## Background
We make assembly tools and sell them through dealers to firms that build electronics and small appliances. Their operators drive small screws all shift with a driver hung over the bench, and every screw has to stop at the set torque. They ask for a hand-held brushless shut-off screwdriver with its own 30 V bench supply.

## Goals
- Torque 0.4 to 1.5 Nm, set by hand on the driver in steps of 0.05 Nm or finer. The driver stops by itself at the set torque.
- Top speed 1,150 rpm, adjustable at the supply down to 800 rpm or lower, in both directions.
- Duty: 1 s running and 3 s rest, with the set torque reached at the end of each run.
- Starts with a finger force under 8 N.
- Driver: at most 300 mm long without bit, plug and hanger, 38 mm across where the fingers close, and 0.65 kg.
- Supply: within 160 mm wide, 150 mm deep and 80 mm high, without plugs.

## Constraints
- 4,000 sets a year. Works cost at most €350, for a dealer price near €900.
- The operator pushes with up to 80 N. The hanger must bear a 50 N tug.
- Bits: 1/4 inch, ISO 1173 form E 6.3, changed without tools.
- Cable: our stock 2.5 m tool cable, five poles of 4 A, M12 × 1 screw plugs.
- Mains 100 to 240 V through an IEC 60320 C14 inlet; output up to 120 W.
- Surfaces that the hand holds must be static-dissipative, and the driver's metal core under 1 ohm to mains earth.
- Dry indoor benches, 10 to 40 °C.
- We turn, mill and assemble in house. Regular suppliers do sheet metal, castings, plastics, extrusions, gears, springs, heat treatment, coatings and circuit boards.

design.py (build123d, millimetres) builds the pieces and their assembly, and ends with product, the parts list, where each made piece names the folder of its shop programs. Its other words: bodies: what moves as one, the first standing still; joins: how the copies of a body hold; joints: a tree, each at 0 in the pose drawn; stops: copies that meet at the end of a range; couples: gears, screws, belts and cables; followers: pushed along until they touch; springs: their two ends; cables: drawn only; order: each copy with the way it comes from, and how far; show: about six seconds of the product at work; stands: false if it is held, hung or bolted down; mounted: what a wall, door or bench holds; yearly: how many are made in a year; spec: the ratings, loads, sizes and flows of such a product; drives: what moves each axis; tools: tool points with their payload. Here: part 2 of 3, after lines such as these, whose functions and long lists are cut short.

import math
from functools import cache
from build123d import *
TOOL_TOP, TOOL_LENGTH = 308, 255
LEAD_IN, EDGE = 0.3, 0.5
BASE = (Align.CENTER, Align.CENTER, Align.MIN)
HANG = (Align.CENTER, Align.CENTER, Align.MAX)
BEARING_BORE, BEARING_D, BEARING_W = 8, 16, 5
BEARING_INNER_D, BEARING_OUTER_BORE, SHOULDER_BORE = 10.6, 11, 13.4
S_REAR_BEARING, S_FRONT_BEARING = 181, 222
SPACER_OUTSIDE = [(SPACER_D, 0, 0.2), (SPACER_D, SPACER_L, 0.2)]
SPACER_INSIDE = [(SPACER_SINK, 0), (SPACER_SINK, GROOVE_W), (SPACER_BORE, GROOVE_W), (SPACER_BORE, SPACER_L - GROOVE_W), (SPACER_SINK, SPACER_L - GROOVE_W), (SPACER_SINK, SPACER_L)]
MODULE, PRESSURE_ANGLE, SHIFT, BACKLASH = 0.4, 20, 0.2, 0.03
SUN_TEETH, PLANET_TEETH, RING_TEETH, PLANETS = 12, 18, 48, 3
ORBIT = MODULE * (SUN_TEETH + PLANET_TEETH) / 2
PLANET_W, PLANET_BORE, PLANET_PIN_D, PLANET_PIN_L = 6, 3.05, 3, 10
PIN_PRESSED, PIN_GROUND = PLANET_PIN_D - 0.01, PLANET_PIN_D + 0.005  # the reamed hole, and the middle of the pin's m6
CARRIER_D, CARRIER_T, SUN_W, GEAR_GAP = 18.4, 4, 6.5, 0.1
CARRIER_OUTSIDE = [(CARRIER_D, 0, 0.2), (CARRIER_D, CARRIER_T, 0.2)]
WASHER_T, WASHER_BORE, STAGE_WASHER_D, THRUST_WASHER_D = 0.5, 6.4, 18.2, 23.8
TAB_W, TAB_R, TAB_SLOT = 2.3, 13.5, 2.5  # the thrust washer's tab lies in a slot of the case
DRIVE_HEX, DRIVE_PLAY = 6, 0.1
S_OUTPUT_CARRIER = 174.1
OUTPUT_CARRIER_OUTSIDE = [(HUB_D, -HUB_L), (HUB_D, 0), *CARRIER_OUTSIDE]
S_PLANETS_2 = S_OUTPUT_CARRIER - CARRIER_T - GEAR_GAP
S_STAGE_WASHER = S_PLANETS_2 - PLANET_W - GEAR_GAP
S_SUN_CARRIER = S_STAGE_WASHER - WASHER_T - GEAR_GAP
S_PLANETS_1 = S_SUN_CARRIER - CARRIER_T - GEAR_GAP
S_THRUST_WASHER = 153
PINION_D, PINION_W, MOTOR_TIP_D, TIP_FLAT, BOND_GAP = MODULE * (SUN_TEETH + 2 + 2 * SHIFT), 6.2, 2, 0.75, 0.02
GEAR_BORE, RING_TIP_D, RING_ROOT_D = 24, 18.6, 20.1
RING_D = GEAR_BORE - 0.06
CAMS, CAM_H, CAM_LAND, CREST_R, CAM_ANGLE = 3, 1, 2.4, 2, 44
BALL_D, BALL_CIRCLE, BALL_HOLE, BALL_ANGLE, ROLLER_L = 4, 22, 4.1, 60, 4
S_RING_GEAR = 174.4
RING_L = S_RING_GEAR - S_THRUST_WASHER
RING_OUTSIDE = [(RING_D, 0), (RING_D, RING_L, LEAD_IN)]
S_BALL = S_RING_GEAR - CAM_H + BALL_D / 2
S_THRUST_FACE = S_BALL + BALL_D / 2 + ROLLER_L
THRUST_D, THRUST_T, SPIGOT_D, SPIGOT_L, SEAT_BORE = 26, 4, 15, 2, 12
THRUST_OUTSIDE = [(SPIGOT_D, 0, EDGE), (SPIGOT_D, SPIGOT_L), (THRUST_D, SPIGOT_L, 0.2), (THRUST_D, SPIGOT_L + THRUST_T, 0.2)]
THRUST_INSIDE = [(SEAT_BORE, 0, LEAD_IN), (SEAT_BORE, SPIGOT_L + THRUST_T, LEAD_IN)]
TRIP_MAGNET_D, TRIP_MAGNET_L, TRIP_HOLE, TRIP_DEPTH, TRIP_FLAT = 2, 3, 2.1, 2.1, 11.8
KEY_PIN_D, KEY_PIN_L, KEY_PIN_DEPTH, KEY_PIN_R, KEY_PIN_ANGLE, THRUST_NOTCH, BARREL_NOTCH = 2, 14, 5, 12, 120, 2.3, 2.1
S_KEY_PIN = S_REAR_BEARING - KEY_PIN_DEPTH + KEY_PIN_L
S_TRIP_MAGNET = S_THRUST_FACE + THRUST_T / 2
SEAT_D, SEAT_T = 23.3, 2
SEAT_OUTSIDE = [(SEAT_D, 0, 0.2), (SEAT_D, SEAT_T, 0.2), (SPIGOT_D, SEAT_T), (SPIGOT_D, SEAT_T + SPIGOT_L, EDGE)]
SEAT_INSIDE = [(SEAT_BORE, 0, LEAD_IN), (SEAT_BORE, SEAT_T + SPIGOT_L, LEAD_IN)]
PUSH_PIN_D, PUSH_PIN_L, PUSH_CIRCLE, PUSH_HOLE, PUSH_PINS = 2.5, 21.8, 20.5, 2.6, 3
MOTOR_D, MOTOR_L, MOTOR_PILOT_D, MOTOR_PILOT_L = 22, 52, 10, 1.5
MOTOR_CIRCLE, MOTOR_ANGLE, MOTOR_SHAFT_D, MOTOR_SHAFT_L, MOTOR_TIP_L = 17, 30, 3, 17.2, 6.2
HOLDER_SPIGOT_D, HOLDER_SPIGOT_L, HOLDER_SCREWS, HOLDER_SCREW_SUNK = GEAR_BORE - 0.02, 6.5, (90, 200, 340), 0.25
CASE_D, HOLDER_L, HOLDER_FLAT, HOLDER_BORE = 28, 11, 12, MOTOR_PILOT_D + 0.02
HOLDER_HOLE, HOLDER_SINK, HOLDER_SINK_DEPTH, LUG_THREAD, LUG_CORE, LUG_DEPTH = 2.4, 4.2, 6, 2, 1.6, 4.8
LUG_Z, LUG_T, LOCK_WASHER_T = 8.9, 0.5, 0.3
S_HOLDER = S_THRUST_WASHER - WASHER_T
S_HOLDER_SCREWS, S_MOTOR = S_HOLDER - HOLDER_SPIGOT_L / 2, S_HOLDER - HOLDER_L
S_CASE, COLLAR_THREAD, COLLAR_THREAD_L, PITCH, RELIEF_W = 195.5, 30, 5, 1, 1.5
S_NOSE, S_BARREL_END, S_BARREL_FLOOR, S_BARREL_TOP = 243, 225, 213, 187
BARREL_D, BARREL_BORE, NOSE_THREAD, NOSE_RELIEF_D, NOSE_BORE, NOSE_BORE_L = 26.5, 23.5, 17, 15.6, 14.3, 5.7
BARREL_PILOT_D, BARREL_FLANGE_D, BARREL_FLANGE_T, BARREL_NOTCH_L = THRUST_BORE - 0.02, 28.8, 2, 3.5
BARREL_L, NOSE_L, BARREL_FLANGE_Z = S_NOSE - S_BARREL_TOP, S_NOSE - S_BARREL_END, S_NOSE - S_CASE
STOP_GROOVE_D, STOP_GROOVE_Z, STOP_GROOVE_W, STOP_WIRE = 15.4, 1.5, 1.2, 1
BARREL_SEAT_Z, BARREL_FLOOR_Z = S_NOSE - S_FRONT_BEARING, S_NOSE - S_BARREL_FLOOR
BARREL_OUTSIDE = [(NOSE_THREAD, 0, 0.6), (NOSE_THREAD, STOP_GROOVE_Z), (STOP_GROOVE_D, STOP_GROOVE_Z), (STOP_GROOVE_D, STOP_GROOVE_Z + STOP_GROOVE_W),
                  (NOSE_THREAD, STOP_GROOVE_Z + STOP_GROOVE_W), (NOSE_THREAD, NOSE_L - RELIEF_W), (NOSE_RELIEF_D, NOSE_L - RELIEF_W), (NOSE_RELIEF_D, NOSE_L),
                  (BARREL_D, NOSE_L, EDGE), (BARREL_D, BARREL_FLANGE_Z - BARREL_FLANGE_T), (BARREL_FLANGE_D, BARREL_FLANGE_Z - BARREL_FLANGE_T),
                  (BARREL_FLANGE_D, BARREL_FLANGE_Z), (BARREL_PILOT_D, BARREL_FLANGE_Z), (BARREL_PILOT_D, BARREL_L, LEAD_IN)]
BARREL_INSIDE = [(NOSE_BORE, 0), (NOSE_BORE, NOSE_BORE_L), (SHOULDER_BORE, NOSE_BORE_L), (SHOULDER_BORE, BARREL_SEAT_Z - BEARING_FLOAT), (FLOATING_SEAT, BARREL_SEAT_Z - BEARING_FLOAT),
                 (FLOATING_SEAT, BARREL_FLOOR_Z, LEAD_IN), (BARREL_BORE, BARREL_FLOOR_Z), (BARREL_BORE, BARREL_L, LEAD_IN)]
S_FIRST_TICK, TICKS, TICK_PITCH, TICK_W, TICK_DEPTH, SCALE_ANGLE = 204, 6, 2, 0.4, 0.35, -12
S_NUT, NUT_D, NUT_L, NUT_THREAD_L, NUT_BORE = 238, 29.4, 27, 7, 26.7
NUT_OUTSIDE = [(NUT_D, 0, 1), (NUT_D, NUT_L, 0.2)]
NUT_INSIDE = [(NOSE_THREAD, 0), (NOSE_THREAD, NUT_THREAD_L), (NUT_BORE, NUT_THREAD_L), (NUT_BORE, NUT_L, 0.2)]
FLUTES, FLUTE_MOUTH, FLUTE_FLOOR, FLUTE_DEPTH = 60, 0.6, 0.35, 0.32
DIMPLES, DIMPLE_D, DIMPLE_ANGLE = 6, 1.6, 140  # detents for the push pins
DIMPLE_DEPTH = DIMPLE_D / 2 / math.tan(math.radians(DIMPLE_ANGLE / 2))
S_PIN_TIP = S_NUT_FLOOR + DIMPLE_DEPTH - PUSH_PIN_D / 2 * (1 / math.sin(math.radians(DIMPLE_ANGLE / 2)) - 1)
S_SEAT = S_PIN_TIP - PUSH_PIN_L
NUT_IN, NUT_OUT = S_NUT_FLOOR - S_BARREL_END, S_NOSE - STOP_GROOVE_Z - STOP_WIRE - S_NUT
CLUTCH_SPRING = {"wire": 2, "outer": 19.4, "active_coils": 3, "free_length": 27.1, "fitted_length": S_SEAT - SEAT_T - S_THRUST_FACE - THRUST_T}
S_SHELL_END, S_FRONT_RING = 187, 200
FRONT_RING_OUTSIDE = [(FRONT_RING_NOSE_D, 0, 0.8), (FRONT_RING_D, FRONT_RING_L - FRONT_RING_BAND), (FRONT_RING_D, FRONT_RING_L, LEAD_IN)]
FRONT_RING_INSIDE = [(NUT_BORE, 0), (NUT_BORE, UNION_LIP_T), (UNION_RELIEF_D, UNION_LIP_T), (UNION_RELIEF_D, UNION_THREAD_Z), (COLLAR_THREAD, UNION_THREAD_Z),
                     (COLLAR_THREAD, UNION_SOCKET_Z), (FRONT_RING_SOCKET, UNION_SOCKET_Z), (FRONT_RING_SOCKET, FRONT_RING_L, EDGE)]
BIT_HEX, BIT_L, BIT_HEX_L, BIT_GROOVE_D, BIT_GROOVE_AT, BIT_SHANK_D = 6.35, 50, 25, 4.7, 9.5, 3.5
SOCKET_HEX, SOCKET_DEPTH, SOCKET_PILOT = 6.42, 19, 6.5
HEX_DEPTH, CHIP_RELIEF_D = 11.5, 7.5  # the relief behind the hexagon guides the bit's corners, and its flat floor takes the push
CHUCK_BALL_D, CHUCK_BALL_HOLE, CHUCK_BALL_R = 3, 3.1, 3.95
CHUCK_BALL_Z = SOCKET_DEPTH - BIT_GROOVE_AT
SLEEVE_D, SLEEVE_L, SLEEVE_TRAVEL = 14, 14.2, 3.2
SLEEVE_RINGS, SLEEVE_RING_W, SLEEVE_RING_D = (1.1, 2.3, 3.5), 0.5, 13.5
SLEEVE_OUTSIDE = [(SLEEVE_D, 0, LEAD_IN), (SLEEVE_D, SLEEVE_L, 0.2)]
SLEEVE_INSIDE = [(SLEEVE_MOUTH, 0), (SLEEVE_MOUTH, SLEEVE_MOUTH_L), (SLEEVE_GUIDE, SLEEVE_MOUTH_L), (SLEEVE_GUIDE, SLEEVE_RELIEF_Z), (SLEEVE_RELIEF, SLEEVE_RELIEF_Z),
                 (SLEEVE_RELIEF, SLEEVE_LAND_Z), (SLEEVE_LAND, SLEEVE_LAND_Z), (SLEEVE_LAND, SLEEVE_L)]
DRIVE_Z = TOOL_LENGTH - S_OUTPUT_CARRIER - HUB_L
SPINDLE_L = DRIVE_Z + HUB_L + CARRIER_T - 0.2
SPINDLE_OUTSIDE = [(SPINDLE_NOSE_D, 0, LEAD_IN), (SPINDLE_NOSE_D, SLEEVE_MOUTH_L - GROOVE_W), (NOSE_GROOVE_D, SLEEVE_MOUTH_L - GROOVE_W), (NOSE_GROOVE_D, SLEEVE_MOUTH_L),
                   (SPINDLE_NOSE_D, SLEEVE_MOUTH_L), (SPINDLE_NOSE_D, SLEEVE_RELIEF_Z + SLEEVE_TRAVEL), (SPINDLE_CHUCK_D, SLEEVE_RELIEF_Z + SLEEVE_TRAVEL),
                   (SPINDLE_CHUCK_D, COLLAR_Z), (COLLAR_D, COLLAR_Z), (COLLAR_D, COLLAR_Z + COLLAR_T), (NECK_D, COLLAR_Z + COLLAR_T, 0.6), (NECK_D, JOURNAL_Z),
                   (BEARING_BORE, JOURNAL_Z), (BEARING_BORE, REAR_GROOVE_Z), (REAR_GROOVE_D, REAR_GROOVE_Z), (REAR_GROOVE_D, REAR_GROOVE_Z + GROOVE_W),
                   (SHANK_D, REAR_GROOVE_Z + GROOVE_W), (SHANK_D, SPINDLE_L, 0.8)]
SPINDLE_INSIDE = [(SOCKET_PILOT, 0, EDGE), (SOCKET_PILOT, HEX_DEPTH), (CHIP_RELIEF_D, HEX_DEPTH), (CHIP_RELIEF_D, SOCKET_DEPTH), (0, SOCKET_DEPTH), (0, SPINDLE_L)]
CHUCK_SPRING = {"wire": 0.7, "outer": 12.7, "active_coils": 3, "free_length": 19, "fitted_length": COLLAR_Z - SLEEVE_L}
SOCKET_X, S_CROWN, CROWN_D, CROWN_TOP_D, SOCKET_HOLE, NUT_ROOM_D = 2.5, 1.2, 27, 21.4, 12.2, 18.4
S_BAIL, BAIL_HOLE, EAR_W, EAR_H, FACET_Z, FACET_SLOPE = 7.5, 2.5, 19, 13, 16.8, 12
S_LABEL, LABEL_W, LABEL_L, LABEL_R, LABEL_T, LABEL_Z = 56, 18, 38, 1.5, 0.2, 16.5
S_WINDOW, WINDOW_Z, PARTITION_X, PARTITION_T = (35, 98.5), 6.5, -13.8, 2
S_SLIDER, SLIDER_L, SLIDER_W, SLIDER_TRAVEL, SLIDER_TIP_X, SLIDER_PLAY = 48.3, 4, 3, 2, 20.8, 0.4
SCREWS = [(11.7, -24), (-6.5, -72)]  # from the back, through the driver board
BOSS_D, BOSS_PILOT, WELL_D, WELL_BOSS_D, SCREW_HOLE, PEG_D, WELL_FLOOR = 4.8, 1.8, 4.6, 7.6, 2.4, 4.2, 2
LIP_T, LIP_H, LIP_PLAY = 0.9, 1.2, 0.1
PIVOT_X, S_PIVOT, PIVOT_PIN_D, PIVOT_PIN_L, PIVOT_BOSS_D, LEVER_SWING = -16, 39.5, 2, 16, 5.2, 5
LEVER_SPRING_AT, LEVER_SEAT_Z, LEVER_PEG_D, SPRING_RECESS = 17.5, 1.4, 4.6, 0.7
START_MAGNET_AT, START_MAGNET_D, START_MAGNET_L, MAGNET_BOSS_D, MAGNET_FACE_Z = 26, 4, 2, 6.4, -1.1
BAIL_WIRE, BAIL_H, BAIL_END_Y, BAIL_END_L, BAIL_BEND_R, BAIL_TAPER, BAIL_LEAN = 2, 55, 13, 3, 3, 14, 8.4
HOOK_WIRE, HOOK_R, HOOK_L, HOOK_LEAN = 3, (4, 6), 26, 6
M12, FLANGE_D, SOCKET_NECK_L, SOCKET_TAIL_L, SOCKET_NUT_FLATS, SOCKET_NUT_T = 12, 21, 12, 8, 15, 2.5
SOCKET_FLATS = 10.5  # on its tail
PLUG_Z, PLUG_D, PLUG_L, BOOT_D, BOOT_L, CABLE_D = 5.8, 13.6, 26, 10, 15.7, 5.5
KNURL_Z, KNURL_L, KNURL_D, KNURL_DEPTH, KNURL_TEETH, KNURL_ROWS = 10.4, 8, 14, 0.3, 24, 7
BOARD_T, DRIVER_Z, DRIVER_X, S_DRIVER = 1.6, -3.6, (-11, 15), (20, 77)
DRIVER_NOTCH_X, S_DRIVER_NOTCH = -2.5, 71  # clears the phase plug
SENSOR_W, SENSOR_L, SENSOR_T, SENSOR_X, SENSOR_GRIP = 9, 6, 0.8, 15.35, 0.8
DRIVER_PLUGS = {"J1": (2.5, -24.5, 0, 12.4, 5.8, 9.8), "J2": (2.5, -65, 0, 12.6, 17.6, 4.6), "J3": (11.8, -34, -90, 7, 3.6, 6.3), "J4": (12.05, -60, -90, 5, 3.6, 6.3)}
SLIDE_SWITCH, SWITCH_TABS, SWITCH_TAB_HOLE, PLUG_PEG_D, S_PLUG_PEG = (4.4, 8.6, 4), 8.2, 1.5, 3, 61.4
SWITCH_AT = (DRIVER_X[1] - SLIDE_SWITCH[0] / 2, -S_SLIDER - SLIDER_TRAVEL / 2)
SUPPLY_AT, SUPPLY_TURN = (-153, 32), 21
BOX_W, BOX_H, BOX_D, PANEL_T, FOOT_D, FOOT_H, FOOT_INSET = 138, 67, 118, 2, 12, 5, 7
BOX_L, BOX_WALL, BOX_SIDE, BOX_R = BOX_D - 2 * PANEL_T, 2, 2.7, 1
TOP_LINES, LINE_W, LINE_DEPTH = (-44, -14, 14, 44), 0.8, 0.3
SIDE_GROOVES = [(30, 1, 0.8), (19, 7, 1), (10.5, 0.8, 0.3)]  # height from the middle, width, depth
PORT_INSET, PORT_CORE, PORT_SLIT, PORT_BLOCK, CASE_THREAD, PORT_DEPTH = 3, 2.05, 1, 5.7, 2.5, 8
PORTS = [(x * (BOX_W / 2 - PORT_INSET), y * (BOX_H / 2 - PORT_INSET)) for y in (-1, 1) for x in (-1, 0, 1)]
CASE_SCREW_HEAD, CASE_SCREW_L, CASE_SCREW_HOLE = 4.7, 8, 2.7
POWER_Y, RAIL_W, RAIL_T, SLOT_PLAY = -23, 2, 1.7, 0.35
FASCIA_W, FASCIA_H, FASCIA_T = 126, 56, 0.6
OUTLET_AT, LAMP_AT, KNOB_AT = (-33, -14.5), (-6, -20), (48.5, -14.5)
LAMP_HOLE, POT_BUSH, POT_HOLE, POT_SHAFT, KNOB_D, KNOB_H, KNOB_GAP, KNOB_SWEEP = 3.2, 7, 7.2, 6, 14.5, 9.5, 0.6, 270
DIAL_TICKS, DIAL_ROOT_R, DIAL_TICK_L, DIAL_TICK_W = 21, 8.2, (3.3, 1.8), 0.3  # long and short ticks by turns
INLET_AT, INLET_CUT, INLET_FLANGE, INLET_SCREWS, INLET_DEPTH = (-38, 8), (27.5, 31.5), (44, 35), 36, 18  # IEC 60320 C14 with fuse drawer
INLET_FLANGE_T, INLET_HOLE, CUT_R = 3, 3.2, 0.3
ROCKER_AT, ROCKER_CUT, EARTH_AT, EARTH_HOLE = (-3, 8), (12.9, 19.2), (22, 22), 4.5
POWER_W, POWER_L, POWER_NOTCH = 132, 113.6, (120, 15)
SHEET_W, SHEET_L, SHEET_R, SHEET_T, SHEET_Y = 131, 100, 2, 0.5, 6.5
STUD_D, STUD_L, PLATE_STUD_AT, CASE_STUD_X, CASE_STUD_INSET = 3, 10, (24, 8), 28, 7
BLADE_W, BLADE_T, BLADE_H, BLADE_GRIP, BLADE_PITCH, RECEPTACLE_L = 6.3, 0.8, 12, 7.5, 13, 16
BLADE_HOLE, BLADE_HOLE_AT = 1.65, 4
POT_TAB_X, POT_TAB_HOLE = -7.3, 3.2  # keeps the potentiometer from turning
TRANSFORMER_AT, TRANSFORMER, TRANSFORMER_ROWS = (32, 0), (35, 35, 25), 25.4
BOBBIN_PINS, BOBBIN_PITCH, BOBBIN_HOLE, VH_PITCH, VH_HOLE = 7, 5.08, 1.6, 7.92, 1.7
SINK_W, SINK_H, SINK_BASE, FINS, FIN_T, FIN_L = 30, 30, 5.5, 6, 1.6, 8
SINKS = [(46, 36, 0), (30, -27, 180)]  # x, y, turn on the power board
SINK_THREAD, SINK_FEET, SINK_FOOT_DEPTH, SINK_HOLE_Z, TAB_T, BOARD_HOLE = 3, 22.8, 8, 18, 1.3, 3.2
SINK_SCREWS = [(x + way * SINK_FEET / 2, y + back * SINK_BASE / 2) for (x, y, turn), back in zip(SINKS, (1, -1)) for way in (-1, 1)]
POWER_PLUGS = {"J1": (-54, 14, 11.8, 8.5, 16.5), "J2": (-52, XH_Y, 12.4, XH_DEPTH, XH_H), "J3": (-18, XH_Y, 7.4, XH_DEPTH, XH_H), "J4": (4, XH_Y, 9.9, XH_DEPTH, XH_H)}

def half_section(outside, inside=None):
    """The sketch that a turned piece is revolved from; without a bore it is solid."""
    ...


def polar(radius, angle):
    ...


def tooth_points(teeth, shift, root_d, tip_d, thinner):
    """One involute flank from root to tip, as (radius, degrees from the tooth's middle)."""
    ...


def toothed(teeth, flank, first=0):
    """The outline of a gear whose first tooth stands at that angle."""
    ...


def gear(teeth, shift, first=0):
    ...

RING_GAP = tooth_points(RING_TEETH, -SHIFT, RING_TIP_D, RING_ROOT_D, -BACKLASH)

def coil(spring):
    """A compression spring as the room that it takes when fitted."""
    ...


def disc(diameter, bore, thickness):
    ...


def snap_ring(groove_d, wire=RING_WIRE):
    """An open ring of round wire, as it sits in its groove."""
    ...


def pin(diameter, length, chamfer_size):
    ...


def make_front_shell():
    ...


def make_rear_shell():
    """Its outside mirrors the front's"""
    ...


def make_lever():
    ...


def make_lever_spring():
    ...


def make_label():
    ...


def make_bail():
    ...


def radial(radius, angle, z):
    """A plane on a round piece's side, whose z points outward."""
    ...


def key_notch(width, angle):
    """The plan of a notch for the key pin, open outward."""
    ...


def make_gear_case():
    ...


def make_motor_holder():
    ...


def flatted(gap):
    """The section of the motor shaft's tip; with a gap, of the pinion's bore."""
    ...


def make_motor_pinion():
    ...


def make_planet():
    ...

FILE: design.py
def sun_socket():
    """The toothed hole that the second sun is bonded in."""
    root_d = MODULE * (SUN_TEETH - 2.5 + 2 * SHIFT)
    return toothed(SUN_TEETH, tooth_points(SUN_TEETH, SHIFT, root_d + 4 * BOND_GAP, PINION_D + 4 * BOND_GAP, BACKLASH - 4 * BOND_GAP))


def drive_hexagon():
    with BuildSketch() as hexagon:
        RegularPolygon(DRIVE_HEX / 2, 6, major_radius=False, rotation=30)
    return hexagon.sketch


def carrier(outside, socket):
    """A plate with three planet pins' holes round a broached socket."""
    with BuildPart() as part:
        revolve(half_section(outside), Axis.Z)
        extrude(socket, CARRIER_T, dir=(0, 0, 1), both=True, mode=Mode.SUBTRACT)
        with PolarLocations(ORBIT, PLANETS):
            Cylinder(PIN_PRESSED / 2, CARRIER_T, align=BASE, mode=Mode.SUBTRACT)
    return part.part


def make_sun_carrier():
    return carrier(CARRIER_OUTSIDE, sun_socket())


def make_second_sun():
    with BuildPart() as part:
        extrude(gear(SUN_TEETH, SHIFT), SUN_W + CARRIER_T, dir=(0, 0, 1))
    return part.part


def make_output_carrier():
    return carrier(OUTPUT_CARRIER_OUTSIDE, drive_hexagon())


def make_ring_gear():
    with BuildPart() as part:
        revolve(half_section(RING_OUTSIDE), Axis.Z)
        Cylinder(RING_D, CAM_H, align=BASE, mode=Mode.SUBTRACT)
        with BuildPart() as cams:
            for k in range(CAMS):
                with BuildSketch(Plane.YZ.rotated((0, 0, CAM_ANGLE + k * 360 / CAMS)).offset(RING_ROOT_D / 2 - 2)) as cam:
                    Polygon((-CAM_LAND / 2, 0), (CAM_LAND / 2, 0), (CAM_LAND / 2 + CAM_H, CAM_H), (-CAM_LAND / 2 - CAM_H, CAM_H), align=None)
                    fillet(cam.vertices().group_by(Axis.Y)[0], CREST_R)
                extrude(amount=RING_D)
            Cylinder(RING_D / 2, CAM_H, align=BASE, mode=Mode.INTERSECT)
        extrude(toothed(RING_TEETH, RING_GAP, 180 / RING_TEETH), RING_L, dir=(0, 0, 1), mode=Mode.SUBTRACT)
    return part.part


def make_thrust_washer():
    with BuildPart() as part:
        with BuildSketch():
            Circle(THRUST_WASHER_D / 2)
            Rectangle(TAB_W, TAB_R, align=(Align.CENTER, Align.MAX))
            Circle(WASHER_BORE / 2, mode=Mode.SUBTRACT)
        extrude(amount=WASHER_T)
    return part.part


def make_stage_washer():
    return disc(STAGE_WASHER_D, WASHER_BORE, WASHER_T)


# ======== Clutch, spindle and chuck

def make_thrust_ring():
    with BuildPart() as part:
        revolve(half_section(THRUST_OUTSIDE, THRUST_INSIDE), Axis.Z)
        extrude(key_notch(THRUST_NOTCH, KEY_PIN_ANGLE), SPIGOT_L + THRUST_T, dir=(0, 0, 1), mode=Mode.SUBTRACT)
        split(bisect_by=Plane.YZ.offset(TRIP_FLAT), keep=Keep.BOTTOM)
        with Locations(radial(TRIP_FLAT, 0, SPIGOT_L + THRUST_T / 2)):
            Cylinder(TRIP_HOLE / 2, TRIP_DEPTH, align=HANG, mode=Mode.SUBTRACT)
    return part.part


def make_clutch_spring():
    return coil(CLUTCH_SPRING)


def make_spring_seat():
    with BuildPart() as part:
        revolve(half_section(SEAT_OUTSIDE, SEAT_INSIDE), Axis.Z)
    return part.part


def make_clutch_barrel():
    with BuildPart() as part:
        revolve(half_section(BARREL_OUTSIDE, BARREL_INSIDE), Axis.Z)
        with Locations((0, 0, NOSE_L)), PolarLocations(PUSH_CIRCLE / 2, PUSH_PINS, 90):
            Cylinder(PUSH_HOLE / 2, BARREL_FLOOR_Z - NOSE_L, align=BASE, mode=Mode.SUBTRACT)
        extrude(key_notch(BARREL_NOTCH, KEY_PIN_ANGLE - SCALE_ANGLE).moved(Pos(0, 0, BARREL_L)), BARREL_NOTCH_L, dir=(0, 0, -1), mode=Mode.SUBTRACT)
        with Locations(*[(0, -BARREL_D / 2, S_NOSE - S_FIRST_TICK - k * TICK_PITCH) for k in range(TICKS)]):
            Box(BARREL_D, 2 * TICK_DEPTH, TICK_W, mode=Mode.SUBTRACT)
    return part.part


def make_torque_nut():
    with BuildPart() as part:
        revolve(half_section(NUT_OUTSIDE, NUT_INSIDE), Axis.Z)
        with BuildSketch():
            with PolarLocations(NUT_D / 2, FLUTES, 180 / FLUTES):
                Polygon((0.1, -FLUTE_MOUTH / 2), (0.1, FLUTE_MOUTH / 2), (-FLUTE_DEPTH, FLUTE_FLOOR / 2), (-FLUTE_DEPTH, -FLUTE_FLOOR / 2), align=None)
        extrude(amount=NUT_L, mode=Mode.SUBTRACT)
        with Locations((0, 0, NUT_THREAD_L)), PolarLocations(PUSH_CIRCLE / 2, DIMPLES, 90):
            Cone(0, DIMPLE_D / 2, DIMPLE_DEPTH, align=HANG, mode=Mode.SUBTRACT)
    return part.part


def make_nut_stop_ring():
    return snap_ring(STOP_GROOVE_D, STOP_WIRE)


def make_front_ring():
    with BuildPart() as part:
        revolve(half_section(FRONT_RING_OUTSIDE, FRONT_RING_INSIDE), Axis.Z)
    return part.part


def make_bearing_spacer():
    with BuildPart() as part:
        revolve(half_section(SPACER_OUTSIDE, SPACER_INSIDE), Axis.Z)
    return part.part


def make_spindle():
    with BuildPart() as part:
        revolve(half_section(SPINDLE_OUTSIDE, SPINDLE_INSIDE), Axis.Z)
        with BuildSketch():
            RegularPolygon(SOCKET_HEX / 2, 6, major_radius=False, rotation=30)
        extrude(amount=HEX_DEPTH, mode=Mode.SUBTRACT)
        # the balls' seats end round, and leave a lip that keeps them out of the empty socket
        with Locations(*[Plane((way * CHUCK_BALL_R, 0, CHUCK_BALL_Z), z_dir=(way, 0, 0)) for way in (-1, 1)]):
            Cylinder(CHUCK_BALL_HOLE / 2, CHUCK_BALL_D, align=BASE, mode=Mode.SUBTRACT)
            Sphere(CHUCK_BALL_HOLE / 2, mode=Mode.SUBTRACT)
        with BuildSketch(Plane.XY.offset(DRIVE_Z)):
            Circle(BEARING_BORE)
            RegularPolygon((DRIVE_HEX - DRIVE_PLAY) / 2, 6, major_radius=False, rotation=30, mode=Mode.SUBTRACT)
        extrude(amount=SPINDLE_L - DRIVE_Z, mode=Mode.SUBTRACT)
    return part.part


def make_chuck_sleeve():
    with BuildPart() as part:
        revolve(half_section(SLEEVE_OUTSIDE, SLEEVE_INSIDE), Axis.Z)
        with Locations(*[(0, 0, z) for z in SLEEVE_RINGS]):
            add(disc(SLEEVE_D + 1, SLEEVE_RING_D, SLEEVE_RING_W), mode=Mode.SUBTRACT)
    return part.part


def make_chuck_spring():
    return coil(CHUCK_SPRING)


# ======== Boards in the tool

def make_driver_board():
    with BuildPart() as part:
        with BuildSketch():
            with Locations((sum(DRIVER_X) / 2, -sum(S_DRIVER) / 2)):
                Rectangle(DRIVER_X[1] - DRIVER_X[0], S_DRIVER[1] - S_DRIVER[0])
            with Locations((DRIVER_NOTCH_X + 10, -S_DRIVER_NOTCH - 10)):
                RectangleRounded(20, 20, BOX_R, mode=Mode.SUBTRACT)
            with Locations(*SCREWS):
                Circle(PEG_D / 2 + LIP_PLAY, mode=Mode.SUBTRACT)
            with Locations((DRIVER_PLUGS["J2"][0], -S_PLUG_PEG)):
                Circle(PLUG_PEG_D / 2, mode=Mode.SUBTRACT)
            with Locations(SWITCH_AT), GridLocations(0, SWITCH_TABS, 1, 2):
                Circle(SWITCH_TAB_HOLE / 2, mode=Mode.SUBTRACT)
        extrude(amount=BOARD_T)
    return part.part


def make_sensor_board():
    with BuildPart() as part:
        Box(SENSOR_W, SENSOR_L, SENSOR_T, align=BASE)
    return part.part


# ======== Supply

def make_supply_case():
    with BuildPart() as part:
        extrude(case_section(), BOX_L, dir=(0, 0, 1))
        for z in (0, BOX_L - PORT_DEPTH):
            with Locations(*[(*at, z) for at in PORTS]):
                Cylinder(CASE_THREAD / 2, PORT_DEPTH, align=BASE, mode=Mode.SUBTRACT)
        with Locations(Plane((CASE_STUD_X, -BOX_H / 2, BOX_L - CASE_STUD_INSET), z_dir=(0, 1, 0))):
            Cylinder(EARTH_HOLE / 2, BOX_WALL, align=BASE, mode=Mode.SUBTRACT)
    return part.part


def case_section():
    """The extrusion: six screw ports, two board slots, and the grooves of top and sides."""
    with BuildSketch() as section:
        RectangleRounded(BOX_W, BOX_H, BOX_R)
        Rectangle(BOX_W - 2 * BOX_SIDE, BOX_H - 2 * BOX_WALL, mode=Mode.SUBTRACT)
        for x, y in PORTS:
            inward = -math.copysign(1, y)
            with Locations((x, y + inward * 0.7)):
                Rectangle(PORT_BLOCK - 1 * (x != 0), 2 * (PORT_BLOCK - PORT_INSET - 0.7))
            with Locations((x, y)):
                Circle(PORT_CORE / 2, mode=Mode.SUBTRACT)
            with Locations((x - math.copysign(0.3, x) * (x != 0), y + inward * PORT_INSET / 2)):
                Rectangle(PORT_SLIT, PORT_INSET, mode=Mode.SUBTRACT)
        for way in (-1, 1):
            with Locations(*[(way * (BOX_W / 2 - BOX_SIDE - RAIL_W / 2), y) for y in (POWER_Y - RAIL_T / 2, POWER_Y + BOARD_T + SLOT_PLAY + RAIL_T / 2)]):
                Rectangle(RAIL_W, RAIL_T)
            with Locations(*[(x, way * BOX_H / 2) for x in TOP_LINES]):
                Rectangle(LINE_W, 2 * LINE_DEPTH, mode=Mode.SUBTRACT)
            for y, width, depth in SIDE_GROOVES:
                with Locations((way * BOX_W / 2, y), (way * BOX_W / 2, -y)):
                    Rectangle(2 * depth, width, mode=Mode.SUBTRACT)
    return section.sketch


def panel(face):
    """An end panel from its outline, countersunk for the six case screws."""
    with BuildPart() as part:
        extrude(face, PANEL_T, dir=(0, 0, 1))
        with Locations(*[(*at, PANEL_T) for at in PORTS]):
            CounterSinkHole(CASE_SCREW_HOLE / 2, CASE_SCREW_HEAD / 2, counter_sink_angle=90)
    return part.part


def front_outline(width, height):
    with BuildSketch() as outline:
        RectangleRounded(width, height, BOX_R)
        for at, diameter in ((OUTLET_AT, SOCKET_HOLE), (LAMP_AT, LAMP_HOLE), (KNOB_AT, POT_HOLE)):
            with Locations(at):
                Circle(diameter / 2, mode=Mode.SUBTRACT)
    return outline.sketch


def rear_outline():
    """Seen from behind."""
    with BuildSketch() as outline:
        RectangleRounded(BOX_W, BOX_H, BOX_R)
        for (x, y), size in ((INLET_AT, INLET_CUT), (ROCKER_AT, ROCKER_CUT)):
            with Locations((-x, y)):
                RectangleRounded(*size, CUT_R, mode=Mode.SUBTRACT)
        with Locations((-EARTH_AT[0], EARTH_AT[1])):
            Circle(EARTH_HOLE / 2, mode=Mode.SUBTRACT)
    return outline.sketch


def make_front_plate():
    with BuildPart() as part:
        add(panel(front_outline(BOX_W, BOX_H)))
        for at, diameter in ((PLATE_STUD_AT, STUD_D), ((KNOB_AT[0] + POT_TAB_X, KNOB_AT[1]), POT_TAB_HOLE)):
            with Locations(at):
                Cylinder(diameter / 2, PANEL_T, align=BASE, mode=Mode.SUBTRACT)
    return part.part


def make_rear_panel():
    with BuildPart() as part:
        add(panel(rear_outline()))
        with Locations(*[(-INLET_AT[0] + way * INLET_SCREWS / 2, INLET_AT[1]) for way in (-1, 1)]):
            Cylinder(INLET_HOLE / 2, PANEL_T, align=BASE, mode=Mode.SUBTRACT)
    return part.part


def dial_ticks():
    """The angle and length of each tick of the speed dial."""
    return [(90 - KNOB_SWEEP / 2 + k * KNOB_SWEEP / (DIAL_TICKS - 1), DIAL_TICK_L[k % 2]) for k in range(DIAL_TICKS)]


def make_fascia():
    with BuildPart() as part:
        extrude(front_outline(FASCIA_W, FASCIA_H), FASCIA_T, dir=(0, 0, 1))
        for angle, length in dial_ticks():
            with Locations(Pos(*KNOB_AT, FASCIA_T) * Rot(0, 0, angle) * Pos(DIAL_ROOT_R + length / 2, 0)):
                Box(length, DIAL_TICK_W, 2 * LINE_DEPTH, mode=Mode.SUBTRACT)
    return part.part


def power_outline():
    """The notch in front clears socket, lamp and potentiometer."""
    with BuildSketch() as outline:
        Rectangle(POWER_W, POWER_L)
        with Locations((0, -POWER_L / 2)):
            RectangleRounded(POWER_NOTCH[0], 2 * POWER_NOTCH[1], BOX_R, mode=Mode.SUBTRACT)
    return outline.sketch


def make_power_board():
    with BuildPart() as part:
        extrude(power_outline(), BOARD_T, dir=(0, 0, 1))
        with Locations(*SINK_SCREWS):
            Cylinder(BOARD_HOLE / 2, BOARD_T, align=BASE, mode=Mode.SUBTRACT)
        # the bobbin is keyed by a missing pin
        with Locations(TRANSFORMER_AT), Locations(*[(k * BOBBIN_PITCH, row * TRANSFORMER_ROWS / 2) for row in (-1, 1) for k in range(-(BOBBIN_PINS // 2), BOBBIN_PINS // 2 + 1) if k or row > 0]):
            Cylinder(BOBBIN_HOLE / 2, BOARD_T, align=BASE, mode=Mode.SUBTRACT)
        with Locations(POWER_PLUGS["J1"][:2]), GridLocations(VH_PITCH, 0, 2, 1):
            Cylinder(VH_HOLE / 2, BOARD_T, align=BASE, mode=Mode.SUBTRACT)
    return part.part


def sink_section():
    with BuildSketch() as section:
        Rectangle(SINK_W, SINK_BASE, align=(Align.CENTER, Align.MIN))
        with GridLocations((SINK_W - FIN_T) / (FINS - 1), 0, FINS, 1):
            Rectangle(FIN_T, SINK_BASE + FIN_L, align=(Align.CENTER, Align.MIN))
    return section.sketch


def make_heat_sink():
    with BuildPart() as part:
        extrude(sink_section(), SINK_H, dir=(0, 0, 1))
        with Locations(*[(way * SINK_FEET / 2, SINK_BASE / 2) for way in (-1, 1)]):
            Cylinder(SINK_THREAD / 2, SINK_FOOT_DEPTH, align=BASE, mode=Mode.SUBTRACT)
        with Locations(Plane((0, 0, SINK_HOLE_Z), z_dir=(0, 1, 0))):
            Cylinder(SINK_THREAD / 2, SINK_BASE, align=BASE, mode=Mode.SUBTRACT)
    return part.part


def make_insulating_sheet():
    with BuildPart() as part:
        with BuildSketch():
            RectangleRounded(SHEET_W, SHEET_L, SHEET_R)
        extrude(amount=SHEET_T)
    return part.part


# ======== Bought parts, modelled simply

def revolved(outside, inside=None):
    with BuildPart() as part:
        revolve(half_section(outside, inside), Axis.Z)
    return part.part


def make_bit():
    """Cross-recess power bit PH1 x 50; its rear end is z = 0."""
    with BuildPart() as part:
        with BuildSketch():
            RegularPolygon(BIT_HEX / 2 - 0.02, 6, major_radius=False, rotation=30)
        extrude(amount=-BIT_L)
        revolve(half_section([(1, -BIT_L), (BIT_SHANK_D, 3 - BIT_L), (BIT_SHANK_D, -BIT_HEX_L - 0.5), (8, -BIT_HEX_L + 0.5), (8, 0, 0.6)]), Axis.Z, mode=Mode.INTERSECT)
        with Locations((0, 0, -BIT_GROOVE_AT)):
            Torus(BIT_GROOVE_D / 2 + 2.4, 2.4, mode=Mode.SUBTRACT)
        for k in range(4):
            with Locations(Rot(0, 0, 45 + 90 * k) * Pos(0.45, 0, -BIT_L) * Rot(0, 9, 0) * Rot(0, 0, -45)):
                Box(3, 3, 24, align=(Align.MIN, Align.MIN, Align.CENTER), mode=Mode.SUBTRACT)
    return part.part


SOCKET_PINS = [(0, 0), *[polar(2.5, 45 + 90 * k) for k in range(4)]]


def make_socket():
    with BuildPart() as part:
        revolve(half_section([(M12, -SOCKET_TAIL_L), (M12, -S_CROWN), (FLANGE_D, -S_CROWN), (FLANGE_D, 0, LEAD_IN), (M12, 0), (M12, SOCKET_NECK_L, EDGE)]), Axis.Z)
        with Locations((0, 0, SOCKET_NECK_L)):
            Cylinder(4.2, 7, align=HANG, mode=Mode.SUBTRACT)
        with Locations(*[(0, way * (SOCKET_FLATS / 2 + 1), -S_CROWN) for way in (-1, 1)]):
            Box(M12, 2, SOCKET_TAIL_L, align=HANG, mode=Mode.SUBTRACT)
        with Locations(*[(*at, -SOCKET_TAIL_L) for at in SOCKET_PINS]):
            Cylinder(0.6, 2, align=HANG)
    return part.part


def hex_nut(thread, flats, thickness):
    with BuildPart() as part:
        with BuildSketch():
            RegularPolygon(flats / 2, 6, major_radius=False)
            Circle(thread / 2, mode=Mode.SUBTRACT)
        extrude(amount=thickness)
    return part.part

def make_plug():
    """Cable plug with its screw collar and diamond-knurled band."""
    reach, root_d, band_end = SOCKET_NECK_L - PLUG_Z, KNURL_D - 2 * KNURL_DEPTH, KNURL_Z + KNURL_L
    row_pitch, half_w = KNURL_L / (KNURL_ROWS + 1), math.pi * root_d / KNURL_TEETH / 2
    with BuildPart() as part:
        revolve(half_section([(PLUG_D, 0, LEAD_IN), (PLUG_D, KNURL_Z - 0.4), (PLUG_D - 0.6, KNURL_Z - 0.4), (PLUG_D - 0.6, KNURL_Z), (root_d, KNURL_Z), (root_d, band_end), (PLUG_D, band_end),
                              (PLUG_D, 22), (BOOT_D + 1, PLUG_L)], [(M12, 0), (M12, reach), (0, reach), (0, PLUG_L)]), Axis.Z)
        with Locations((0, 0, reach)):
            Cylinder(4, 5, align=HANG)
        with BuildSketch(*[radial(root_d / 2 - 0.1, (k + row / 2) * 360 / KNURL_TEETH, KNURL_Z + row * row_pitch) for row in range(1, KNURL_ROWS + 1) for k in range(KNURL_TEETH)]):
            Polygon((0.95 * row_pitch, 0), (0, 0.95 * half_w), (-0.95 * row_pitch, 0), (0, -0.95 * half_w))
        extrude(amount=KNURL_DEPTH + 0.1, taper=45)
    return part.part


def make_plug_boot():
    return revolved([(BOOT_D, 0), (BOOT_D - 1.4, BOOT_L - 4), (BOOT_D - 1, BOOT_L - 3.5), (BOOT_D - 1, BOOT_L, 1)], [(CABLE_D, 0), (CABLE_D, BOOT_L)])


def make_snap_hook():
    """Its origin is the middle of the wire at the bottom."""
    small, large = HOOK_R
    lean = math.degrees(math.asin((large - small) / HOOK_L))
    with BuildPart() as part:
        with BuildLine(Plane.XZ):
            right = JernArc((0, 0), (1, 0), small, 90 - lean)
            spine = PolarLine(right @ 1, HOOK_L * math.cos(math.radians(lean)), 90 - lean)
            top = JernArc(spine @ 1, spine % 1, large, 180 + 2 * lean)
            gate = PolarLine(top @ 1, spine.length, 270 + lean)
            JernArc(gate @ 1, gate % 1, small, 90 - lean)
        with BuildSketch(Plane.YZ):
            Circle(HOOK_WIRE / 2)
        sweep()
    return part.part


def make_knob():
    with BuildPart() as part:
        revolve(half_section([(KNOB_D, 0), (KNOB_D, 2), (KNOB_D - 1.5, 2.5), (KNOB_D - 2.5, KNOB_H, 0.6)], [(POT_BUSH + 5.5, 0), (POT_BUSH + 5.5, 1.8), (POT_SHAFT, 1.8), (POT_SHAFT, KNOB_H - 2), (0, KNOB_H - 2), (0, KNOB_H)]), Axis.Z)
        with Locations((0, 0, 2.6)), PolarLocations(KNOB_D / 2 - 0.7, 16, 11.25):
            Cylinder(0.7, KNOB_H, align=BASE, mode=Mode.SUBTRACT)
        with Locations((KNOB_D / 3, 0, KNOB_H)):
            Box(KNOB_D / 2, 0.8, 0.8, mode=Mode.SUBTRACT)
        with Locations((-POT_SHAFT / 2, 0, 3)):
            Box(3, POT_SHAFT, KNOB_H - 4, align=BASE)
    return part.part


def make_potentiometer():
    """Its origin is on the back of the front plate."""
    with BuildPart() as part:
        revolve(half_section([(16, -9, EDGE), (16, 0), (POT_BUSH, 0), (POT_BUSH, 4.9)], [(0, -9), (0, -5), (POT_SHAFT + 0.06, -5), (POT_SHAFT + 0.06, 4.9)]), Axis.Z)
        with Locations((0, 9, -2)):
            Box(12, 6, 1.2)
        with Locations((POT_TAB_X, 0, -1)):
            Box(1.2, 2.6, 2.8, align=BASE)
    return part.part


def make_potentiometer_shaft():
    knob_z = PANEL_T + FASCIA_T + KNOB_GAP
    with BuildPart() as part:
        revolve(half_section([(POT_SHAFT, -5), (POT_SHAFT, knob_z + KNOB_H - 2, LEAD_IN)]), Axis.Z)
        with Locations((-POT_SHAFT / 2, 0, knob_z + 3)):
            Box(3, POT_SHAFT, KNOB_H, align=BASE, mode=Mode.SUBTRACT)
    return part.part


def make_motor_stator():
    """Its front face is z = 0."""
    with BuildPart() as part:
        revolve(half_section([(MOTOR_PILOT_D, -MOTOR_PILOT_L, 0.2), (MOTOR_PILOT_D, 0), (MOTOR_D, 0, LEAD_IN), (MOTOR_D, MOTOR_L, EDGE)],
                             [(MOTOR_SHAFT_D + 0.05, -MOTOR_PILOT_L), (MOTOR_SHAFT_D + 0.05, 6), (9.6, 6), (9.6, MOTOR_L - 8), (MOTOR_SHAFT_D + 0.05, MOTOR_L - 8), (MOTOR_SHAFT_D + 0.05, MOTOR_L)]), Axis.Z)
        with PolarLocations(MOTOR_CIRCLE / 2, 3, MOTOR_ANGLE):
            Cylinder(1, 4, align=BASE, mode=Mode.SUBTRACT)
    return part.part


def make_motor_rotor():
    with BuildPart() as part:
        revolve(half_section([(MOTOR_SHAFT_D, MOTOR_TIP_L - MOTOR_SHAFT_L), (MOTOR_SHAFT_D, 6.1), (9, 6.1), (9, MOTOR_L - 8.1), (MOTOR_SHAFT_D, MOTOR_L - 8.1), (MOTOR_SHAFT_D, MOTOR_L - 1)]), Axis.Z)
        extrude(flatted(0).moved(Pos(0, 0, -MOTOR_SHAFT_L)), MOTOR_TIP_L, dir=(0, 0, 1))
    return part.part


def ball(diameter):
    with BuildPart() as part:
        Sphere(diameter / 2)
    return part.part


def make_push_pin():
    with BuildPart() as part:
        with BuildSketch(Plane.XZ):
            with Locations((0, PUSH_PIN_L / 2)):
                SlotOverall(PUSH_PIN_L, PUSH_PIN_D, rotation=90)
            split(bisect_by=Plane.YZ)
        revolve(axis=Axis.Z)
    return part.part


def screw(thread, length, head_d, head_h, drive):
    """A pan head with a cross recess, or a cap head with a hexagon socket; a tapping screw is pointed."""
    tip = 0.8 * thread if drive == "tapping" else 0.12 * thread
    with BuildPart() as part:
        revolve(half_section([(0.4 if drive == "tapping" else thread - 2 * tip, -length), (thread, tip - length), (thread, 0), (head_d, 0), (head_d, head_h, head_h * (0.08 if drive == "cap" else 0.45))]), Axis.Z)
        with BuildSketch(Plane.XY.offset(head_h)):
            if drive == "cap":
                RegularPolygon(0.375 * thread, 6, major_radius=False)
            else:
                Rectangle(thread, thread / 4)
                Rectangle(thread / 4, thread)
        extrude(amount=-0.55 * head_h, mode=Mode.SUBTRACT)
    return part.part


def make_case_screw():
    with BuildPart() as part:
        revolve(half_section([(CASE_THREAD, -CASE_SCREW_L, LEAD_IN), (CASE_THREAD, (CASE_THREAD - CASE_SCREW_HEAD) / 2), (CASE_SCREW_HEAD, 0)]), Axis.Z)
        for size in ((2.7, 0.6), (0.6, 2.7)):
            Box(*size, 0.7, align=HANG, mode=Mode.SUBTRACT)
    return part.part


def ring_lug(bore, diameter, thickness, barrel_d):
    """The tongue lies on z = 0, the crimp barrel points along x."""
    with BuildPart() as part:
        Cylinder(diameter / 2, thickness, align=BASE)
        Box(diameter, barrel_d, thickness, align=(Align.MIN, Align.CENTER, Align.MIN))
        Cylinder(bore / 2, thickness, align=BASE, mode=Mode.SUBTRACT)
        with Locations(Plane((0.75 * diameter, 0, barrel_d / 2 + 0.1), z_dir=(1, 0, 0))):
            Cylinder(barrel_d / 2 - 0.1, diameter, align=BASE)
    return part.part


def make_earth_tab():
    """Two upright blades, 6.3 x 0.8 to DIN 46244, on an M4 eye."""
    with BuildPart() as part:
        Box(BLADE_PITCH, 8, BLADE_T, align=BASE)
        Cylinder(4.3 / 2, BLADE_T, align=BASE, mode=Mode.SUBTRACT)
        with GridLocations(BLADE_PITCH, 0, 2, 1):
            Box(BLADE_T, BLADE_W, BLADE_H, align=BASE)
        with Locations((0, 0, BLADE_H - BLADE_HOLE_AT)):
            Cylinder(BLADE_HOLE / 2, 2 * BLADE_PITCH, rotation=(0, 90, 0), mode=Mode.SUBTRACT)
    return part.part


def make_earth_receptacle():
    """Its mouth is z = 0; a catch locks it in the blade's hole"""
    with BuildPart() as part:
        Box(3, BLADE_W + 1.2, BLADE_GRIP + 0.5, align=BASE)
        Cylinder(1.5, RECEPTACLE_L, align=BASE)
        Box(BLADE_T, BLADE_W, BLADE_GRIP, align=BASE, mode=Mode.SUBTRACT)
        with Locations(Plane((BLADE_T / 2, 0, BLADE_GRIP - BLADE_HOLE_AT), z_dir=(-1, 0, 0))):
            Cone(BLADE_HOLE / 2, BLADE_HOLE / 4, BLADE_T / 2, align=BASE)
    return part.part


def connector(length, width, height):
    """A board header with its keyed plug in it."""
    with BuildPart() as part:
        Box(length, width, 0.7 * height, align=BASE)
        Box(length - 1.4, width - 1.2, height, align=BASE)
        with Locations((0, width / 2 - 0.6, 0.7 * height)):
            Box(length / 3, 1.2, 0.3 * height, align=BASE)
    return part.part


def make_reverse_switch():
    with BuildPart() as part:
        Box(*SLIDE_SWITCH)
        Box(SLIDE_SWITCH[0], SLIDER_L + SLIDER_TRAVEL, SLIDER_W + 0.1, align=(Align.MIN, Align.CENTER, Align.CENTER), mode=Mode.SUBTRACT)
    return part.part


def make_reverse_slider():
    with BuildPart() as part:
        Box(SLIDER_TIP_X - DRIVER_X[1] + SLIDE_SWITCH[0] / 2, SLIDER_L, SLIDER_W, align=(Align.MIN, Align.CENTER, Align.CENTER))
        fillet(part.faces().sort_by(Axis.X)[-1].edges(), 0.9)
    return part.part


def make_transformer():
    """ETD29 core on its bobbin."""
    width, depth, height = TRANSFORMER
    with BuildPart() as part:
        with Locations(*[(0, way * TRANSFORMER_ROWS / 2) for way in (-1, 1)]):
            Box(width, 5, 9.5, align=BASE)
        with Locations((0, 0, height - 11)):
            Box(30, depth - 3, 9.5)
            Cylinder(11, 20, rotation=(90, 0, 0))
    return part.part


def make_to220():
    """It stands on its legs, with the back of its tab on y = 0."""
    with BuildPart() as part:
        with Locations((0, 0, SINK_HOLE_Z - 12.8)):
            Box(10, TAB_T, 15.6, align=(Align.CENTER, Align.MAX, Align.MIN))
            Box(10, 4.5, 9, align=(Align.CENTER, Align.MAX, Align.MIN))
        with Locations((0, -2.7)), GridLocations(2.54, 0, 3, 1):
            Box(1.4, 0.6, SINK_HOLE_Z - 12, align=BASE)
        with Locations((0, 0, SINK_HOLE_Z)):
            Cylinder(1.8, 4, rotation=(90, 0, 0), mode=Mode.SUBTRACT)
    return part.part


def make_lamp():
    with BuildPart() as part:
        Cylinder(1.9, 1, align=BASE)
        Cylinder(1.5, 5.2, align=BASE)
        fillet(part.faces().sort_by(Axis.Z)[-1].edges(), 1.4)
        with GridLocations(2.5, 0, 2, 1):
            Box(0.5, 0.5, 4, align=HANG)
    return part.part


def make_rocker_switch():
    with BuildPart() as part:
        Box(21, 15, 2, align=BASE)
        Box(19, 12.7, 11, align=HANG)
        with Locations((0, 0, -11)), GridLocations(7, 0, 2, 1):
            Box(0.8, 4.8, 6.1, align=HANG)
        with BuildSketch(Plane.XZ):
            Polygon((-8.3, 2), (8.3, 2), (8.3, 5.1), (0, 3.1), (-8.3, 2.4), align=None)
        extrude(amount=5, both=True)
        # its catches spring out behind the panel
        with BuildSketch(Plane.XZ):
            Polygon((-10.1, -PANEL_T), (-9.4, -PANEL_T - 4), (9.4, -PANEL_T - 4), (10.1, -PANEL_T), align=None)
        extrude(amount=2, both=True)
    return part.part


def c13_outline(play):
    with BuildSketch() as outline:
        with Locations((0, 5.5)):
            Rectangle(23 + play, 15.5 + play)
        chamfer(outline.vertices().group_by(Axis.Y)[-1], 4.5)
    return outline.sketch


def make_mains_inlet():
    with BuildPart() as part:
        with BuildSketch():
            RectangleRounded(*INLET_FLANGE, 6)
            with GridLocations(INLET_SCREWS, 0, 2, 1):
                Circle(INLET_HOLE / 2, mode=Mode.SUBTRACT)
        extrude(amount=INLET_FLANGE_T)
        Box(INLET_CUT[0] - 0.5, INLET_CUT[1] - 0.5, INLET_DEPTH, align=HANG)
        extrude(c13_outline(0).moved(Pos(0, 0, 3)), 17, dir=(0, 0, -1), mode=Mode.SUBTRACT)
        with Locations((0, -10, 3)):
            Box(24, 9, 1, align=BASE)
        with Locations((-7, 3, -INLET_DEPTH), (7, 3, -INLET_DEPTH), (0, 9, -INLET_DEPTH)):
            Box(0.8, 4.8, 7, align=HANG)
    return part.part


def make_cord_connector():
    with BuildPart() as part:
        extrude(c13_outline(0), 17, dir=(0, 0, -1))
        extrude(c13_outline(2), 24, dir=(0, 0, 1))
        with Locations((0, 5.5, 24)):
            Cone(6, 4.5, 16, align=BASE)
    return part.part


def make_wall_plug():
    """CEE 7/7; the cord enters at z = 0."""
    with BuildPart() as part:
        revolve(half_section([(9, 0), (12, 16), (36, 34), (36, 52, 1)]), Axis.Z)
        with Locations((0, 0, 52)), GridLocations(0, 19, 1, 2):
            Cylinder(2.4, 19, align=BASE)
    return part.part


# ======== Places

def station(s, x=0, y=0):
    return Pos(x, y, TOOL_TOP - s)


def around(s, diameter, count, first=0):
    return [station(s, *polar(diameter / 2, first + k * 360 / count)) for k in range(count)]


HANDLE = station(0) * Rot(90, 0, 0)
DRIVER = HANDLE * Pos(0, 0, DRIVER_Z)
LEVER = station(S_PIVOT, PIVOT_X) * Rot(0, LEVER_SWING, 0) * Location(Plane((0, 0, 0), x_dir=(0, 0, -1), z_dir=(-1, 0, 0)))
LEVER_SEAT = station(S_PIVOT + LEVER_SPRING_AT, PARTITION_X + SPRING_RECESS) * Rot(0, -90, 0)
BAIL = station(S_BAIL) * Rot(0, -BAIL_LEAN, 0)
HOOK = BAIL * Pos(0, 0, BAIL_H - (BAIL_WIRE + HOOK_WIRE) / 2 - 0.05) * Rot(0, BAIL_LEAN - HOOK_LEAN, 0)
LUG = Location(Plane((0, HOLDER_FLAT, TOOL_TOP - S_HOLDER + LUG_Z), x_dir=(0, 0, 1), z_dir=(0, 1, 0)))
HOLDER_SCREW_PLACES = [station(S_HOLDER_SCREWS) * Location(radial(CASE_D / 2 - HOLDER_SCREW_SUNK, angle, 0)) for angle in HOLDER_SCREWS]
SWITCH = HANDLE * Pos(*SWITCH_AT)
SUPPLY = Pos(*SUPPLY_AT) * Rot(0, 0, SUPPLY_TURN)
FRONT = SUPPLY * Pos(0, 0, FOOT_H + BOX_H / 2) * Rot(90, 0, 0)
REAR = FRONT * Pos(0, 0, -BOX_D) * Rot(0, 180, 0)
POWER = SUPPLY * Pos(0, BOX_D / 2, FOOT_H + BOX_H / 2 + POWER_Y)
SINK_PLACES = [POWER * Pos(x, y, BOARD_T) * Rot(0, 0, turn) for x, y, turn in SINKS]
OUTLETS = [station(0, SOCKET_X), FRONT * Pos(*OUTLET_AT, -PANEL_T)]
POT = FRONT * Pos(*KNOB_AT, -PANEL_T)
POINTER = Rot(0, 0, 90 - KNOB_SWEEP / 2)
INLET, ROCKER, EARTH = (REAR * Pos(-x, y) for x, y in (INLET_AT, ROCKER_AT, EARTH_AT))
EARTH_NUT_T, EARTH_LUG_T, EARTH_WASHER_T, STUD_WASHER_T = 3.2, 0.8, 0.5, 0.4
EARTH_INSIDE = EARTH * Rot(180, 0, 0) * Pos(0, 0, PANEL_T)
EARTH_LUGS = [EARTH_INSIDE * Pos(0, 0, EARTH_WASHER_T + EARTH_NUT_T + k * EARTH_LUG_T) * Rot(0, 0, turn) for k, turn in enumerate((0, 180))]
EARTH_STACK = EARTH_WASHER_T + EARTH_NUT_T + 2 * EARTH_LUG_T
# on the inner face of the case's floor and of the front plate
CASE_EARTH, STUD = SUPPLY * Pos(CASE_STUD_X, PANEL_T + CASE_STUD_INSET, FOOT_H + BOX_WALL), FRONT * Pos(*PLATE_STUD_AT, -PANEL_T) * Rot(180, 0, 0)
RECEPTACLES = [CASE_EARTH * Pos(way * BLADE_PITCH / 2, 0, EARTH_WASHER_T + BLADE_H - BLADE_GRIP) for way in (-1, 1)]
STUD_LUGS = [STUD * Pos(0, 0, k * EARTH_LUG_T) * Rot(0, 0, turn) for k, turn in enumerate((-90, 180))]
WALL_PLUG = Pos(-228, 290, 18) * Rot(0, 0, 8) * Rot(-90, 0, 0) * Rot(0, 0, 90)  # behind the supply

if __name__ == "__main__":
    planet, planet_pin, heat_sink, to220 = make_planet(), pin(PIN_GROUND, PLANET_PIN_L, LEAD_IN), make_heat_sink(), make_to220()
    inner_ring, outer_ring = disc(BEARING_INNER_D, BEARING_BORE, BEARING_W), revolved([(BEARING_D, 0, LEAD_IN), (BEARING_D, BEARING_W, LEAD_IN)], [(BEARING_OUTER_BORE, 0), (BEARING_OUTER_BORE, BEARING_W)])
    clutch_ball, roller, push_pin, chuck_ball = ball(BALL_D), pin(BALL_D, ROLLER_L, 0.2), make_push_pin(), ball(CHUCK_BALL_D)
    socket, socket_nut, plug, boot = make_socket(), hex_nut(M12, SOCKET_NUT_FLATS, SOCKET_NUT_T), make_plug(), make_plug_boot()
    motor_screw, shell_screw, case_screw, m3_screw = screw(2, 8, 3.8, 2, "cap"), screw(2.2, 9.5, 4.2, 1.8, "tapping"), make_case_screw(), screw(3, 6, 5.6, 2.4, "pan")
    earth_nut, earth_lug, foot = hex_nut(4, 7, EARTH_NUT_T), ring_lug(4.3, 8, EARTH_LUG_T, 3.2), revolved([(FOOT_D - 2, -FOOT_H), (FOOT_D, 0)])
    earth_washer, inlet_screw, inlet_nut = disc(8, 4.3, EARTH_WASHER_T), screw(3, 10, 5.6, 2.4, "pan"), hex_nut(3, 5.5, 4)
    earth_stud, stud_lug, receptacle = screw(4, 14, 8, 3.1, "pan"), ring_lug(3.2, 6, EARTH_LUG_T, 3.2), make_earth_receptacle()
    on_driver = {ref: DRIVER * Pos(x, y, BOARD_T) * Rot(0, 0, turn) for ref, (x, y, turn, *_) in DRIVER_PLUGS.items()}
    on_power = {ref: POWER * Pos(x, y, BOARD_T) for ref, (x, y, *_) in POWER_PLUGS.items()}
    assembly = Compound(children=[
        HANDLE * make_rear_shell(),  # Rear shell-1
        HANDLE * make_front_shell(),  # Front shell-1
        *[HANDLE * Pos(*at, DRIVER_Z - WELL_FLOOR) * Rot(180, 0, 0) * shell_screw for at in SCREWS],  # Shell screw
        HANDLE * Pos(0, -S_LABEL, LABEL_Z) * make_label(),  # Label-1
        station(S_FRONT_RING) * make_front_ring(),  # Front ring-1
        LEVER * make_lever(),  # Lever-1
        HANDLE * Pos(PIVOT_X, -S_PIVOT, -PIVOT_PIN_L / 2) * pin(PIVOT_PIN_D, PIVOT_PIN_L, 0.2),  # Lever pin-1
        LEVER_SEAT * make_lever_spring(),  # Lever spring-1
        LEVER * Pos(START_MAGNET_AT, 0, MAGNET_FACE_Z) * pin(START_MAGNET_D, START_MAGNET_L, 0.15),  # Start magnet-1
        BAIL * make_bail(),  # Bail-1
        HOOK * make_snap_hook(),  # Snap hook-1
        station(S_MOTOR) * make_motor_stator(),  # Motor stator-1
        station(S_MOTOR) * make_motor_rotor(),  # Motor rotor-1
        station(S_MOTOR + MOTOR_SHAFT_L) * make_motor_pinion(),  # Motor pinion-1
        station(S_HOLDER) * make_motor_holder(),  # Motor holder-1
        *[place * Rot(180, 0, 0) * motor_screw for place in around(S_HOLDER - HOLDER_SINK_DEPTH, MOTOR_CIRCLE, 3, MOTOR_ANGLE)],  # Motor screw
        LUG * ring_lug(2.2, 4.5, LUG_T, 2),  # Core lug-1
        LUG * Pos(0, 0, LUG_T) * disc(4.5, 2.2, LOCK_WASHER_T),  # Lock washer-1
        LUG * Pos(0, 0, LUG_T + LOCK_WASHER_T) * screw(2, 4, 4, 1.6, "pan"),  # Lug screw-1
        station(S_CASE) * make_gear_case(),  # Gear case-1
        *[place * case_screw for place in HOLDER_SCREW_PLACES],  # Holder screw
        station(S_KEY_PIN, *polar(KEY_PIN_R, KEY_PIN_ANGLE)) * pin(KEY_PIN_D, KEY_PIN_L, 0.2),  # Key pin-1
        station(S_THRUST_WASHER) * make_thrust_washer(),  # Thrust washer-1
        station(S_RING_GEAR) * make_ring_gear(),  # Ring gear-1
        *[place * planet for s in (S_PLANETS_1, S_PLANETS_2) for place in around(s, 2 * ORBIT, PLANETS)],  # Planet
        *[place * planet_pin for s in (S_SUN_CARRIER, S_OUTPUT_CARRIER) for place in around(s, 2 * ORBIT, PLANETS)],  # Planet pin
        station(S_SUN_CARRIER) * make_sun_carrier(),  # Sun carrier-1
        station(S_SUN_CARRIER + SUN_W) * make_second_sun(),  # Second sun-1
        station(S_STAGE_WASHER) * make_stage_washer(),  # Stage washer-1
        station(S_OUTPUT_CARRIER) * make_output_carrier(),  # Output carrier-1
        *[place * clutch_ball for place in around(S_BALL, BALL_CIRCLE, CAMS, BALL_ANGLE)],  # Clutch ball
        *[place * roller for place in around(S_THRUST_FACE, BALL_CIRCLE, CAMS, BALL_ANGLE)],  # Clutch roller
        station(S_THRUST_FACE + THRUST_T + SPIGOT_L) * make_thrust_ring(),  # Thrust ring-1
        station(S_TRIP_MAGNET, TRIP_FLAT - TRIP_DEPTH) * Rot(0, 90, 0) * pin(TRIP_MAGNET_D, TRIP_MAGNET_L, 0.15),  # Trip magnet-1
        station(S_SEAT - SEAT_T) * make_clutch_spring(),  # Clutch spring-1
        station(S_SEAT) * make_spring_seat(),  # Spring seat-1
        *[place * push_pin for place in around(S_PIN_TIP, PUSH_CIRCLE, PUSH_PINS, 90 + SCALE_ANGLE)],  # Push pin
        station(S_NOSE) * Rot(0, 0, SCALE_ANGLE) * make_clutch_barrel(),  # Clutch barrel-1
        station(S_NUT) * Rot(0, 0, SCALE_ANGLE) * make_torque_nut(),  # Torque nut-1
        station(S_NUT + NUT_OUT + STOP_WIRE / 2) * make_nut_stop_ring(),  # Nut stop ring-1
        *[station(s) * inner_ring for s in (S_REAR_BEARING, S_FRONT_BEARING)],  # Bearing inner ring
        *[station(s) * outer_ring for s in (S_REAR_BEARING, S_FRONT_BEARING)],  # Bearing outer ring
        station(S_FRONT_BEARING - BEARING_W) * make_bearing_spacer(),  # Bearing spacer-1
        station(TOOL_LENGTH) * make_spindle(),  # Spindle-1
